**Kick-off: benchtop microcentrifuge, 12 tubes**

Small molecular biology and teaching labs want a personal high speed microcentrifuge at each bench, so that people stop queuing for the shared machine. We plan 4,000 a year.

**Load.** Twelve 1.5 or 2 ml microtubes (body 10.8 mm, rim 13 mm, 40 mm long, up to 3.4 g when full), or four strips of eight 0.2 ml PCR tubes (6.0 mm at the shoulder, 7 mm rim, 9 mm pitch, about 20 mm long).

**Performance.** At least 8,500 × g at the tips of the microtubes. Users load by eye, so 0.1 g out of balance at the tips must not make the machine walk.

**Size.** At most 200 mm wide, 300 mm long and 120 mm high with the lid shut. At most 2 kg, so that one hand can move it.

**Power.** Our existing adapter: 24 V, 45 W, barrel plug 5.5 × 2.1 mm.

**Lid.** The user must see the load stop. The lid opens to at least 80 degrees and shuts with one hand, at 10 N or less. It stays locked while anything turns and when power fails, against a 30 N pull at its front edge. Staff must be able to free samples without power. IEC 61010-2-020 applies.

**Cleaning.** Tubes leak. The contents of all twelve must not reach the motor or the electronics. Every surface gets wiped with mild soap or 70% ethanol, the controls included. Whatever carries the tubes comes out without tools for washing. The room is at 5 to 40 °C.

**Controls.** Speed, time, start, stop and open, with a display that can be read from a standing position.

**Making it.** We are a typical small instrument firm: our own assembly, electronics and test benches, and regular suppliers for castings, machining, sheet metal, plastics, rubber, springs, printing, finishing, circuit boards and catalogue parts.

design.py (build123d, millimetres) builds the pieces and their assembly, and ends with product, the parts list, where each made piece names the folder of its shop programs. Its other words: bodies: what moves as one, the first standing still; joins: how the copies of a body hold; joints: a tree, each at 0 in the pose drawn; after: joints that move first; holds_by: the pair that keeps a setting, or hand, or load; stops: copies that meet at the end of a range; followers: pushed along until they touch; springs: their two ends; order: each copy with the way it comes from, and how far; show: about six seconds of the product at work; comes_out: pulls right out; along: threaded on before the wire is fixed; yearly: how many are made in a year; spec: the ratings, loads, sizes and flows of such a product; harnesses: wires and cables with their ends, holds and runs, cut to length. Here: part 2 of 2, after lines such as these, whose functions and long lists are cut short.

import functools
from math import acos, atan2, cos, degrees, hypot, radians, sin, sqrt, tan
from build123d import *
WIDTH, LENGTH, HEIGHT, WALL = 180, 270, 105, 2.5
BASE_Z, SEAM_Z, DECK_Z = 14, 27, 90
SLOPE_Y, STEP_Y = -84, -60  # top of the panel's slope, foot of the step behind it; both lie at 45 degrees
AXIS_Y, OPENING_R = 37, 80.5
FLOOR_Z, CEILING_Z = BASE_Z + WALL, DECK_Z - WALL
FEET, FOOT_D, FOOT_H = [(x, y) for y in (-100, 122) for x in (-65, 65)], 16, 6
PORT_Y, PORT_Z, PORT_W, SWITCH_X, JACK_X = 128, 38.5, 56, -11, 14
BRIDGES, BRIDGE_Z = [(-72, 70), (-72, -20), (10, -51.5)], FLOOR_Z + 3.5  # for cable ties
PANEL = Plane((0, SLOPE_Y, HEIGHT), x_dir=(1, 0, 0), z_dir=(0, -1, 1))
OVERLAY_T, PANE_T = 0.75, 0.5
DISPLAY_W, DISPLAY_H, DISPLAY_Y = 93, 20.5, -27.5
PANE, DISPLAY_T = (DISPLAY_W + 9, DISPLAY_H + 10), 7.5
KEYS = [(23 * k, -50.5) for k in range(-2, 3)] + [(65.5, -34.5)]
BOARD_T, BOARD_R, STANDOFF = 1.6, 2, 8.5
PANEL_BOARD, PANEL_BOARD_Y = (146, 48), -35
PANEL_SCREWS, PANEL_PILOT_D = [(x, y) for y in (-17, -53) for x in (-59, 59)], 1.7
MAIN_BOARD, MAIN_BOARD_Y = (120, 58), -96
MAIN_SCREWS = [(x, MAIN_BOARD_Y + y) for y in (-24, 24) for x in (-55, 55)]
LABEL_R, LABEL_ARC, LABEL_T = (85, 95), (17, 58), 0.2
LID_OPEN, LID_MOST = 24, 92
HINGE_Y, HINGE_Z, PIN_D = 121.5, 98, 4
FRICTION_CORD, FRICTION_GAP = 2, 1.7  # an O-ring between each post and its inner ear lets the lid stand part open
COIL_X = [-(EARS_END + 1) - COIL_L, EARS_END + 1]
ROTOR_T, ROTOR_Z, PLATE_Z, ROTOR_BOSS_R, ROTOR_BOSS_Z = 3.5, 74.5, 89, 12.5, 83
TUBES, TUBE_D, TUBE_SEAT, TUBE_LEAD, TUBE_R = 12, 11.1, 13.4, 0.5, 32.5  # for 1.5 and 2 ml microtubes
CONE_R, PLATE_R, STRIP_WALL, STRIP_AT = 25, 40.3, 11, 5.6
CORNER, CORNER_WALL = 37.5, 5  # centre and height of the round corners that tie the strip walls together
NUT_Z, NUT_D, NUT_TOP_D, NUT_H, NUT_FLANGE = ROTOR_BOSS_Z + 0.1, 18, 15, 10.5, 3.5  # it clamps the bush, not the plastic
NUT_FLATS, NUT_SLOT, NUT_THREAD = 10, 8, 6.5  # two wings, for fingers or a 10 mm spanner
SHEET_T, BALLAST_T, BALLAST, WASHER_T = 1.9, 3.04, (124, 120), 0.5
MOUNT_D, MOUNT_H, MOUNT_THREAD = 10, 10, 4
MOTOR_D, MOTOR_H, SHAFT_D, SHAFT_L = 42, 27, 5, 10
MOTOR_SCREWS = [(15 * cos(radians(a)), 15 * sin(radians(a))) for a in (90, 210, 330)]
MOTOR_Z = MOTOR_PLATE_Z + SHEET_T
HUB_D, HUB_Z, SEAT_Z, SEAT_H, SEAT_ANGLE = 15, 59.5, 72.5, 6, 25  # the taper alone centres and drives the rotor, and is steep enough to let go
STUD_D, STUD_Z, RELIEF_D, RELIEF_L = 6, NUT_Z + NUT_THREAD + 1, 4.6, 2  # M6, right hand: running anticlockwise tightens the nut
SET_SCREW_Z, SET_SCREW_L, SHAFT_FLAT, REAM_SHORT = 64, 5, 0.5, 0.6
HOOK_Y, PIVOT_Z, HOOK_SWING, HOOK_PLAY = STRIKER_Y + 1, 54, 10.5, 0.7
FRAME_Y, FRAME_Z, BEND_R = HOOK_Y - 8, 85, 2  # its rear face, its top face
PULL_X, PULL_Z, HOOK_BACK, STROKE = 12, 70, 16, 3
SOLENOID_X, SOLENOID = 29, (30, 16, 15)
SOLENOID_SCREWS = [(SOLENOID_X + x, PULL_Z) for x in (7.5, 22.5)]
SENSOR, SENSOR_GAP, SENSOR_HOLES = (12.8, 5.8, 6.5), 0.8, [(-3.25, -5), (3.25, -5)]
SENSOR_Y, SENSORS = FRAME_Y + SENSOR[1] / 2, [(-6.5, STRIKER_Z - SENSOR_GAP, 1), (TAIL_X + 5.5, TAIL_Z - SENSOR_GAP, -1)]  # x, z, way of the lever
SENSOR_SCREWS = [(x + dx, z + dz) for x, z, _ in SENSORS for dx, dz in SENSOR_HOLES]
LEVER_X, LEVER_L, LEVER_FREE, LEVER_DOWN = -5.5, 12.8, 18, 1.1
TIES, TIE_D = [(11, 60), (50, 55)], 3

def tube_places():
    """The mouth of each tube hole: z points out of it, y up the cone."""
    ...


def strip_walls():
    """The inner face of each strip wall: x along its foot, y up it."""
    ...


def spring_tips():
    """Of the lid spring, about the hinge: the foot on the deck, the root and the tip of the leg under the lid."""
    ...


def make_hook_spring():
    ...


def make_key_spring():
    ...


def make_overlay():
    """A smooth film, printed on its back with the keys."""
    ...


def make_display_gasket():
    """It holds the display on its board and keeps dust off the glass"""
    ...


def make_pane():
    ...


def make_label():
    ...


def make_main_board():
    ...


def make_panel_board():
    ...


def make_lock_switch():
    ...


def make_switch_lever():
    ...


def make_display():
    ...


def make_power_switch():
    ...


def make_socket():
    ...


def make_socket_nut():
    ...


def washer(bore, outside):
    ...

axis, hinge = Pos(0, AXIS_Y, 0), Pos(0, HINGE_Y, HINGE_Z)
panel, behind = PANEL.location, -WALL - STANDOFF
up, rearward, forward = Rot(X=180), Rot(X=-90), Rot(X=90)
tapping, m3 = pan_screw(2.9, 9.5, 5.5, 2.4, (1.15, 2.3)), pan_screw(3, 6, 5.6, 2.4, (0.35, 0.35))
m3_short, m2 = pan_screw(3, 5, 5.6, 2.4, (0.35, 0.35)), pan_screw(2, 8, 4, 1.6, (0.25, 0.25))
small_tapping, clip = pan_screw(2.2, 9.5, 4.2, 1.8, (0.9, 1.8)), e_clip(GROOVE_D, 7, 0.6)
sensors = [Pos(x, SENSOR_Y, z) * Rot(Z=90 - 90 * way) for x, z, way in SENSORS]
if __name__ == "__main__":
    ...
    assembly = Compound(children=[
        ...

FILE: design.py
        Pos(HOOK_BACK, HOOK_Y, PULL_Z) * Rot(Y=90) * make_hook_spring(),  # Hook spring-1
        *[Pos(x, FRAME_Y - SHEET_T, z) * forward * m3_short for x, z in SOLENOID_SCREWS],  # Solenoid screw with thread lock
        *[place * make_lock_switch() for place in sensors],  # Lock switch
        *[place * Pos(X=LEVER_X) * Rot(Y=-a) * make_switch_lever() for place, a in zip(sensors, (LEVER_FREE, LEVER_DOWN))],  # Switch lever
        *[Pos(x, FRAME_Y + SENSOR[1], z) * rearward * m2 for x, z in SENSOR_SCREWS],  # Switch screw
        Pos(0, MAIN_BOARD_Y, FLOOR_Z + STANDOFF) * make_main_board(),  # Main board-1
        *[Pos(x, y, FLOOR_Z + STANDOFF + BOARD_T) * tapping for x, y in MAIN_SCREWS],  # Main board screw
        panel * Pos(0, PANEL_BOARD_Y, behind) * Rot(Y=180) * make_panel_board(),  # Panel board-1
        *[panel * Pos(x, y, behind - BOARD_T) * up * small_tapping for x, y in PANEL_SCREWS],  # Panel board screw
        panel * Pos(0, DISPLAY_Y, behind) * make_display(),  # Display-1
        panel * Pos(0, DISPLAY_Y, behind + DISPLAY_T) * make_display_gasket(),  # Display gasket-1
        *[panel * Pos(x, y, behind) * make_key_spring() for x, y in KEYS],  # Key spring
        panel * Pos(0, DISPLAY_Y, -OVERLAY_T - PANE_T) * make_pane(),  # Display pane-1
        panel * Pos(Z=-OVERLAY_T) * make_overlay(),  # Overlay-1
        *[axis * Pos(Z=DECK_Z) * Rot(Z=a - 90) * make_label() for a in (-LABEL_ARC[1], LABEL_ARC[0])],  # Warning label
        Pos(SWITCH_X, PORT_Y, PORT_Z) * rearward * make_power_switch(),  # Power switch-1
        Pos(JACK_X, PORT_Y, PORT_Z) * rearward * make_socket(),  # DC socket-1
        Pos(JACK_X, PORT_Y - 2.3, PORT_Z) * forward * washer(8.4, 16),  # Socket washer-1
        Pos(JACK_X, PORT_Y - 2.3 - WASHER_T, PORT_Z) * forward * make_socket_nut(),  # Socket nut-1
    ])


def copies(name, count):
    return [f"{name}-{k + 1}" for k in range(count)]


def put(names, way=None, travel=20, **more):
    return {"put": [names] if isinstance(names, str) else names, **({"from": way, "travel": travel} if way else {}), **more}


def made(folder, material, finish, **more):
    return {"folder": folder, "material": material, "finish": finish, **more}


def thread(male, z0, z1, x=0, y=0, d=3, pitch=0.5):
    return {"male": male, "d": d, "pitch": pitch, "from": [x, y, z0], "to": [x, y, z1]}


def plug(ref, board="Main board-1"):
    return {"board": board, "ref": ref}


def sensor_lead(k):
    x, z, _ = SENSORS[k]
    return {"on": f"Lock switch-{k + 1}", "by": "lead", "at": [x, SENSOR_Y, z - SENSOR[2]], "out": BELOW}


def sensor_lever(k, name, travel):
    x, z, way = SENSORS[k]
    return {"name": name, "type": "hinge", "on": "frame", "moves": name, "at": [x + way * LEVER_X, SENSOR_Y, z], "axis": REAR, "range": [0, travel]}


def frame_tie(k, bundle):
    return {"tie": "Lock frame-1", "at": [TIES[k][0], FRAME_Y + bundle / 2, TIES[k][1]], "along": RIGHT}


def bridge(k, bundle):
    return {"tie": "Base-1", "at": [*BRIDGES[k], BRIDGE_Z + bundle / 2], "along": FRONT}


ABOVE, BELOW, FRONT, REAR, LEFT, RIGHT = [0, 0, 1], [0, 0, -1], [0, -1, 0], [0, 1, 0], [-1, 0, 0], [1, 0, 0]
OUTWARD, INWARD, UNDER_LID = list(PANEL.z_dir), list(-PANEL.z_dir), [0, cos(radians(20)), -sin(radians(20))]
MOTOR = "brushless DC motor 42 x 27, 24 V 40 W 12000 rpm, ball bearings, Hall sensors"
SOLENOID_UNIT = "open frame pull solenoid 30 x 16 x 15, 24 V 20 W pulsed, 15 N"  # with a coned plunger, which starts its stroke with 5 N when warm
MICROSWITCH = "sealed microswitch 12.8 x 5.8 IP67 with hinge lever and leads, 30 V 0.1 A"  # it switches 2.5 +-0.8 above its case
TAPPING, M3 = {"bought": "TAPPING 2.9x9.5"}, {"bought": "ISO7045 M3x5"}
NUT_OFF, WIDE_OPEN = 360 * (STUD_Z - NUT_Z), LID_MOST - LID_OPEN
LID_GRIP = list(Vector(0, STEP_Y - 8 - HINGE_Y, HEIGHT - HINGE_Z).rotate(Axis.X, -LID_OPEN) + (0, HINGE_Y, HINGE_Z))
NUT_GRIP, TUBE_MOUTH = [NUT_TOP_D / 2, AXIS_Y, NUT_Z + NUT_H - 1], list(tube_places()[0].position + (0, AXIS_Y, 0))
RIM_GRIP = list((strip_walls()[2] * Pos(CORNER - 1.5, STRIP_WALL - 2.5, -ROTOR_T / 2)).position + (0, AXIS_Y, 0))
HINGE_FORCES = [*copies("Lid spring", 2), *([name, "Lid-1"] for name in copies("Friction ring", 2))]

product = {
    "name": "High speed microcentrifuge, 12 tubes",
    "yearly": 4000,
    "pieces": {
        "Base": made("base", "ABS V0", "#414a52 plastic"),
        "Shell": made("shell", "ABS V0", "white plastic"),
        "Lid": made("lid", "PC", "#151a1d clear plastic"),
        "Bowl": made("bowl", "PC-ABS", "#9a9b9e plastic"),
        "Collar": made("collar", "rubber EPDM", "black rubber"),
        "Rim seal": made("rim_seal", "rubber EPDM", "black rubber"),
        "Rotor": made("rotor", "PA6-GF30", "black plastic"),
        "Rotor bush": made("rotor_bush", "brass C360", "brass"),
        "Rotor nut": made("rotor_nut", "aluminium 6061-T6", "black anodised", threads=[thread(False, 0, NUT_THREAD, d=STUD_D, pitch=1)]),
        "Hub": made("hub", "brass C360", "brass", threads=[thread(True, SEAT_Z + SEAT_H + RELIEF_L, STUD_Z, d=STUD_D, pitch=1)]),
        "Motor plate": made("motor_plate", "steel DC01", "zinc steel"),
        "Ballast plate": made("ballast", "mild steel S235", "zinc steel"),
        "Front ballast plate": made("front_ballast", "mild steel S235", "zinc steel"),
        "Lock frame": made("lock_frame", "steel DC01", "zinc steel"),
        "Hook": made("hook", "steel DC01", "zinc steel"),
        "Hook pivot": made("pivot", "stainless steel 304", "stainless steel", set=True),
        "Hook spring": made("hook_spring", "spring steel", "steel"),
        "Hinge pin": made("hinge_pin", "stainless steel 303", "stainless steel"),
        "Lid spring": made("lid_spring", "stainless spring steel 301", "stainless steel"),
        "Key spring": made("key_spring", "spring steel", "tin"),
        "Overlay": made("overlay", "PC", "#4b545d plastic"),
        "Display pane": made("pane", "PC", "#151a1d clear plastic"),
        "Display gasket": made("display_gasket", "foam", "black foam"),
        "Warning label": made("label", "PET", "#1cb5a5 plastic"),
        "Main board": made("main_board", "FR4", "green"),
        "Panel board": made("panel_board", "FR4", "green"),
        "Motor": {"bought": MOTOR, "finish": "black paint", "material": "steel", "grams": 185, "threads": [thread(False, 0, 5, x, y) for x, y in MOTOR_SCREWS]},
        "Motor shaft": {"bought": MOTOR, "finish": "steel", "material": "steel", "grams": 5},
        "Isolator": {"bought": "rubber vibration mount 10 x 10, M3 male-female, 40 Shore A", "finish": "black rubber", "material": "rubber NR", "grams": 3,
                     "threads": [thread(True, 0, -6), thread(False, MOUNT_H, MOUNT_H - MOUNT_THREAD)]},
        "Solenoid": {"bought": SOLENOID_UNIT, "finish": "zinc steel", "material": "steel", "grams": 28,
                     "threads": [{"male": False, "d": 3, "pitch": 0.5, "from": [x - SOLENOID_X, -8, 0], "to": [x - SOLENOID_X, -4, 0]}
                                 for x, _ in SOLENOID_SCREWS]},
        "Plunger": {"bought": SOLENOID_UNIT, "finish": "steel", "material": "steel", "grams": 7},
        "Lock switch": {"bought": MICROSWITCH, "finish": "black plastic", "material": "PBT", "grams": 0.5},
        "Switch lever": {"bought": MICROSWITCH, "finish": "stainless steel", "material": "stainless steel", "grams": 0.1},
        "Display": {"bought": "segment LCD module 99 x 27, I2C, white backlight 5 V 0.2 W", "finish": "black plastic", "material": "glass", "grams": 24},
        "Power switch": {"bought": "SWITCH rocker", "finish": "black plastic"},
        "DC socket": {"bought": "JACK 5.5x2.1"},
        "Socket nut": {"bought": "ISO4035 M8x1"},
        "Socket washer": {"bought": "DIN137 M8"},
        "Friction ring": {"bought": f"ORING {PIN_D}x{FRICTION_CORD}", "material": "silicone 50 Shore A"},
        "Foot": {"bought": f"FOOT {FOOT_D}x{FOOT_H}"},
        "Plunger pin": {"bought": "ISO2338 2x6"},
        "Set screw with thread lock": {"bought": f"ISO4026 M3x{SET_SCREW_L}"},
        "Hinge clip": {"bought": "DIN6799 3.2"},
        "Hook clip": {"bought": "DIN6799 3.2"},
        "Ballast screw": {"bought": "ISO7045 M3x6"},
        "Ballast washer": {"bought": "ISO7089 M3"},
        "Front ballast screw": {"bought": "ISO7045 M3x6"},
        "Front ballast washer": {"bought": "ISO7089 M3"},
        "Switch screw": {"bought": "ISO7045 M2x8"},
        "Motor screw with thread lock": M3, "Isolator screw with thread lock": M3, "Solenoid screw with thread lock": M3,
        "Case screw": TAPPING, "Bowl screw": TAPPING, "Lock screw": TAPPING, "Main board screw": TAPPING,
        "Panel board screw": {"bought": "TAPPING 2.2x9.5"},
    },
    "bodies": {
        "frame": ["Base-1"],
        "lid": ["Lid-1", *copies("Hinge pin", 2), *copies("Hinge clip", 2)],
        "spindle": ["Motor shaft-1", "Hub-1", "Set screw with thread lock-1"],
        "rotor": ["Rotor-1", "Rotor bush-1"],
        "nut": ["Rotor nut-1"],
        "hook": ["Hook-1"],
        "plunger": ["Plunger-1", "Plunger pin-1"],
        "lid lever": ["Switch lever-1"],
        "hook lever": ["Switch lever-2"],
    },
    "joins": [
        *[[name, "Base-1", "glue"] for name in copies("Foot", 4)],
        *[[name, "Shell-1", "glue"] for name in ["Overlay-1", *copies("Warning label", 2)]],
        *[[name, "Panel board-1", "solder"] for name in ["Display-1", *copies("Key spring", len(KEYS))]],
        ["Display pane-1", "Overlay-1", "glue"],
        ["Display gasket-1", "Display-1", "glue"],
        ["Collar-1", "Bowl-1", "snap"],
        ["Power switch-1", "Base-1", "snap"],
        ["Rotor bush-1", "Rotor-1", "press"],
        ["Plunger pin-1", "Plunger-1", "press"],
        ["Hook pivot-1", "Lock frame-1", "stake"],
    ],
    "joints": [
        {"name": "lid", "type": "hinge", "on": "frame", "moves": "lid", "at": [0, HINGE_Y, HINGE_Z], "axis": LEFT, "range": [-LID_OPEN, WIDE_OPEN],
         "holds_by": ["Friction ring-1", "Lid-1"]},
        {"name": "spin", "type": "hinge", "on": "frame", "moves": "spindle", "at": [0, AXIS_Y, HUB_Z], "axis": ABOVE},
        {"name": "nut", "type": "screw", "on": "spindle", "moves": "nut", "at": [0, AXIS_Y, NUT_Z], "axis": ABOVE, "pitch": 1,
         "range": [0, NUT_OFF], "comes_out": True, "after": {"lid": WIDE_OPEN}},
        {"name": "rotor", "type": "slide", "on": "spindle", "moves": "rotor", "at": [0, AXIS_Y, SEAT_Z], "axis": ABOVE,
         "range": [0, 20], "comes_out": True, "holds_by": "hand", "after": {"lid": WIDE_OPEN, "nut": NUT_OFF}},
        # The working ranges: the release rod can turn the hook further, and the plunger lies loose in its window
        {"name": "hook", "type": "hinge", "on": "frame", "moves": "hook", "at": [0, HOOK_Y, PIVOT_Z], "axis": REAR, "range": [0, HOOK_SWING]},
        {"name": "plunger", "type": "slide", "on": "frame", "moves": "plunger", "at": [SOLENOID_X, HOOK_Y, PULL_Z], "axis": RIGHT, "range": [0, STROKE]},
        sensor_lever(0, "lid lever", LEVER_FREE),
        sensor_lever(1, "hook lever", LEVER_FREE - LEVER_DOWN),
    ],
    "stops": [
        {"joint": "lid", "at": -LID_OPEN, "between": ["Lid-1", "Shell-1"]},
        {"joint": "lid", "at": WIDE_OPEN, "between": ["Lid-1", "Shell-1"]},
        {"joint": "hook", "at": 0, "between": ["Hook-1", "Lock frame-1"]},
        {"joint": "nut", "at": 0, "between": ["Rotor nut-1", "Rotor bush-1"]},
        {"joint": "rotor", "at": 0, "between": ["Rotor bush-1", "Hub-1"]},
    ],
    "followers": [
        {"joint": "hook", "between": ["Hook-1", "Lid-1", "Plunger pin-1"], "toward": -1},
        {"joint": "lid lever", "between": ["Switch lever-1", "Lid-1"], "toward": -1},
        {"joint": "hook lever", "between": ["Switch lever-2", "Hook-1"], "toward": 1},
    ],
    "springs": [
        *[{"copy": name, "from": ["frame", list(spring_tips()[0] + (x, HINGE_Y, HINGE_Z))], "to": ["lid", list(spring_tips()[2] + (x, HINGE_Y, HINGE_Z))]}
          for name, x in zip(copies("Lid spring", 2), COIL_X)],
        {"copy": "Hook spring-1", "from": ["hook", [HOOK_BACK, HOOK_Y, PULL_Z]], "to": ["frame", [SOLENOID_X, HOOK_Y, PULL_Z]]},
    ],
    "harnesses": [
        {"name": "Power", "after": "Main board screw-4",
         "ends": {"board": plug("J1"),
                  "socket": {"on": "DC socket-1", "by": "solder", "at": [JACK_X, PORT_Y - 13, PORT_Z], "out": FRONT, "row": RIGHT, "pitch": 4},
                  "switch": {"on": "Power switch-1", "by": "spade 4.8", "at": [SWITCH_X, PORT_Y - 17.1, PORT_Z], "out": FRONT, "row": RIGHT, "pitch": 7}},
         "holds": {"fork": {"at": [-38, 88, 27], "along": LEFT}, "rear": bridge(0, 2.7), "front": bridge(1, 2.7)},
         "runs": [["socket", 80, [5, 92, 25], "fork"], ["switch", 40, "fork"], ["fork", 45, "rear", 95, "front", 85, [-48, -50, 40], "board"]],
         "wires": [["JACK", "socket.1", "switch.1", "AWG22 red", 1.9], ["INLET", "switch.2", "board.1", "AWG22 red", 1.9],
                   ["GND", "socket.2", "board.2", "AWG22 black", 1.9]]},
        {"name": "Motor", "after": "Main board screw-4",
         "ends": {"motor": {"on": "Motor-1", "by": "lead", "at": [0, AXIS_Y - MOTOR_D / 2, MOTOR_Z + 5], "out": FRONT},
                  "phases": plug("J2"), "halls": plug("J3")},
         "holds": {"tie": bridge(2, 4.2)},
         "runs": [{"via": ["motor", 80, "tie"], "cover": "sleeve"}, ["tie", 45, "phases"], ["tie", 38, "halls"]],
         "wires": [*[[f"OUT{3 - k}", f"motor.{k + 1}", f"phases.{k + 1}", f"AWG24 {colour}", 1.7] for k, colour in enumerate(("yellow", "green", "blue"))],
                   *[[net, f"motor.{k + 4}", f"halls.{k + 1}", f"AWG28 {colour}", 0.02]
                     for k, (net, colour) in enumerate(zip(("+5V", "GND", "HALL1", "HALL2", "HALL3"), ("red", "black", "white", "brown", "orange")))]]},
        # The leads between the halves of the case are plugged with the top lying upside down in front of the base
        {"name": "Lock", "after": "Plunger pin-1",
         "ends": {"board": plug("J4"), "lid": sensor_lead(0), "hook": sensor_lead(1),
                  "coil": {"on": "Solenoid-1", "by": "lead", "at": [SOLENOID_X + 3, HOOK_Y - 2, PULL_Z - SOLENOID[2] / 2], "out": BELOW}},
         "holds": {"first": frame_tie(0, 1.8), "second": frame_tie(1, 3.4)},
         "runs": [["lid", 24, "first", 38, "second"], ["hook", 98, [-24, -60, 34], [10, -57, 41], "second"], ["coil", 27, "second"],
                  {"via": ["second", 200, [68, -64, 55], [72, -90, 48], [50, -106, 46], [15, -96, 52], [24, -80, 58], "board"], "cover": "sleeve"}],
         "wires": [["PULSE", "coil.1", "board.1", "AWG24 red", 0.83], ["COIL", "coil.2", "board.2", "AWG24 blue", 0.83],
                   ["+3V3", "lid.1", "board.3", "AWG26 orange", 0.01], ["SHUT", "lid.2", "board.4", "AWG26 white", 0.01],
                   ["SHUT", "hook.1", "board.5", "AWG26 grey", 0.01], ["LOCKED", "hook.2", "board.6", "AWG26 brown", 0.01]]},
        {"name": "Panel", "after": "Main board screw-4",
         "ends": {"main": plug("J5"), "panel": plug("J1", "Panel board-1")},
         "runs": [{"via": ["main", 160, [-8, -100, 52], [-30, -76, 56], [-62, -72, 48], "panel"], "cover": "twisted"}],
         "wires": [[net, f"main.{k + 1}", f"panel.{k + 1}", f"AWG26 {colour}", 0.05]
                   for k, (net, colour) in enumerate(zip(("+5V", "+3V3", "GND", "SDA", "SCL", "TOUCH"), ("red", "orange", "black", "blue", "yellow", "white")))]},
    ],
    "order": [
        put("Base-1"), put(copies("Foot", 4), BELOW), put("Ballast plate-1", ABOVE, 70),
        put(copies("Ballast washer", 4), BELOW), put(copies("Ballast screw", 4), BELOW),
        put("Front ballast plate-1", ABOVE, 70),
        put(copies("Front ballast washer", 4), BELOW), put(copies("Front ballast screw", 4), BELOW),
        put(copies("Isolator", 3), ABOVE), put("Power switch-1", REAR, 30), put("DC socket-1", REAR, 25),
        put("Socket washer-1", FRONT, 15), put("Socket nut-1", FRONT, 15),
        {"group": "drive", "steps": [
            put(["Motor-1", "Motor shaft-1"]), put("Motor plate-1", BELOW), put(copies("Motor screw with thread lock", 3), BELOW),
            put("Hub-1", ABOVE), put("Set screw with thread lock-1", RIGHT)]},
        put("@drive", ABOVE, 60), put(copies("Isolator screw with thread lock", 3), ABOVE),
        put("Main board-1", ABOVE, 60), put(copies("Main board screw", 4), ABOVE),
        {"group": "top", "steps": [
            put("Shell-1"),
            {"group": "panel", "steps": [put("Panel board-1"), put(["Display-1", *copies("Key spring", len(KEYS))], OUTWARD),
                                         put("Display gasket-1", OUTWARD)]},
            put("@panel", INWARD, 100), put(copies("Panel board screw", 4), INWARD),
            {"group": "lock", "steps": [
                put("Lock frame-1"), put("Hook pivot-1", REAR),
                *[put([f"Lock switch-{k}", f"Switch lever-{k}"], REAR) for k in (1, 2)], put(copies("Switch screw", 4), REAR),
                put("Hook-1", REAR), put("Hook clip-1", BELOW),
                {"group": "solenoid", "steps": [put(["Solenoid-1", "Plunger-1"]), put("Hook spring-1", LEFT, 30)]},
                put("@solenoid", RIGHT, 60), put(copies("Solenoid screw with thread lock", 2), FRONT), put("Plunger pin-1", REAR)]},
            put("@lock", BELOW, 70), put(copies("Lock screw", 2), BELOW),
            {"group": "bowl", "steps": [put("Bowl-1"), put("Collar-1", ABOVE, 55), put("Rim seal-1", ABOVE)]},
            put("@bowl", BELOW, 70), put(copies("Bowl screw", 4), BELOW)]},
        put("@top", ABOVE, 80), put(copies("Case screw", 4), BELOW, 80),
        {"group": "rotor", "steps": [put("Rotor-1"), put("Rotor bush-1", BELOW)]},
        put("@rotor", ABOVE, 40), put("Rotor nut-1", ABOVE),
        put("Display pane-1", ABOVE), put("Overlay-1", ABOVE), put(copies("Warning label", 2), ABOVE),
        put(copies("Lid spring", 2), ABOVE), put("Lid-1", [0, sin(radians(LID_OPEN)), cos(radians(LID_OPEN))], 30),
        put(copies("Friction ring", 2), UNDER_LID), put("Hinge pin-1", LEFT, 60), put("Hinge pin-2", RIGHT, 60),
        put(copies("Hinge clip", 2), UNDER_LID),
    ],
    "spec": {
        "size": [WIDTH, LENGTH, None], "grams": 1750, "volts": 24, "watts": 45, "rpm": 12000, "rcf": 9660,  # rcf at the tubes' tips
        "mates": [["Rotor-1", name] for name in ("tube 1.5 hole", "tube 2 hole", "tube 0.2 hole", "pitch 9")],
        "meets": ["water", "ethanol"], "range_c": [5, 40],
        "work": [{"drive": "plunger", "by": "motor", "out": "hook", "travel": 8, "rated": 15}],
        # The lid's load is that on the lock. Its open stop is good for 10 N, and the product tips at 6.5 N
        "loads": [{"joint": "lid", "newtons": 30}, {"joint": "nut", "newton_metres": 2}],
        "acts": [
            {"act": "raise lid", "joint": "lid", "from": 0, "to": WIDE_OPEN, "grip": "Lid-1", "at": LID_GRIP, "hold": "Base-1",
             "by": HINGE_FORCES, "curve": [[0, 0.01], [20, 0.05], [WIDE_OPEN, -0.02]], "source": "worked"},
            {"act": "tube into hole", "mate": "tube 1.5", "grip": "Rotor-1", "at": TUBE_MOUTH, "hold": "Rotor-1", "by": ["sliding fit"],
             "curve": [[0, 0], [37, 0.2], [38, 2]], "source": "worked"},
            {"act": "index rotor", "joint": "spin", "from": 0, "to": 360 / TUBES, "grip": "Rotor-1", "at": RIM_GRIP, "hold": "Base-1",
             "by": ["motor bearings and cogging"], "curve": [[0, 5], [360 / TUBES, 5]], "source": "worked"},
            {"act": "press lid shut", "joint": "lid", "from": WIDE_OPEN, "to": -LID_OPEN, "grip": "Lid-1", "at": LID_GRIP, "hold": "Base-1",
             "by": [*HINGE_FORCES, "Hook spring-1", ["Hook-1", "Lid-1"]],
             "curve": [[WIDE_OPEN, 0.4], [0, 0.45], [-21.4, 0.65], [-21.7, 3.5], [-22.7, 4.5], [-23.7, 1.8], [-LID_OPEN, 1]], "source": "worked"},
            {"act": "tube from hole", "mate": "tube 1.5", "grip": "Rotor-1", "at": TUBE_MOUTH, "hold": "Rotor-1", "by": ["sliding fit"],
             "curve": [[0, 1], [2, 0.2], [38, 0]], "source": "worked"},
            {"act": "undo rotor nut", "joint": "nut", "from": 0, "to": NUT_OFF, "grip": "Rotor nut-1", "at": NUT_GRIP, "hold": "Rotor-1",
             "by": [["Rotor nut-1", "Rotor bush-1"]], "curve": [[0, 1000], [20, 5], [NUT_OFF, 5]], "source": "worked"},
            {"act": "take rotor off", "joint": "rotor", "from": 0, "to": 20, "grip": "Rotor-1", "at": [ROTOR_BOSS_R, AXIS_Y, ROTOR_BOSS_Z - 3], "hold": "Base-1",
             "by": [["Rotor bush-1", "Hub-1"]], "curve": [[0, 0.8], [20, 0.75]], "source": "worked"},
        ],
    },
    "show": [
        {"move": {"lid": WIDE_OPEN}, "seconds": 1},
        {"move": {"spin": 90}, "seconds": 0.6},
        {"move": {"lid": -LID_OPEN}, "seconds": 1.2},
        {"light": True, "seconds": 0.3},
        {"move": {"spin": 1800}, "seconds": 2.2, "steady": True},
        {"move": {"plunger": STROKE}, "seconds": 0.2},
        {"move": {"lid": 0}, "seconds": 0.7},
        {"move": {"plunger": 0}, "seconds": 0.2},
    ],
}
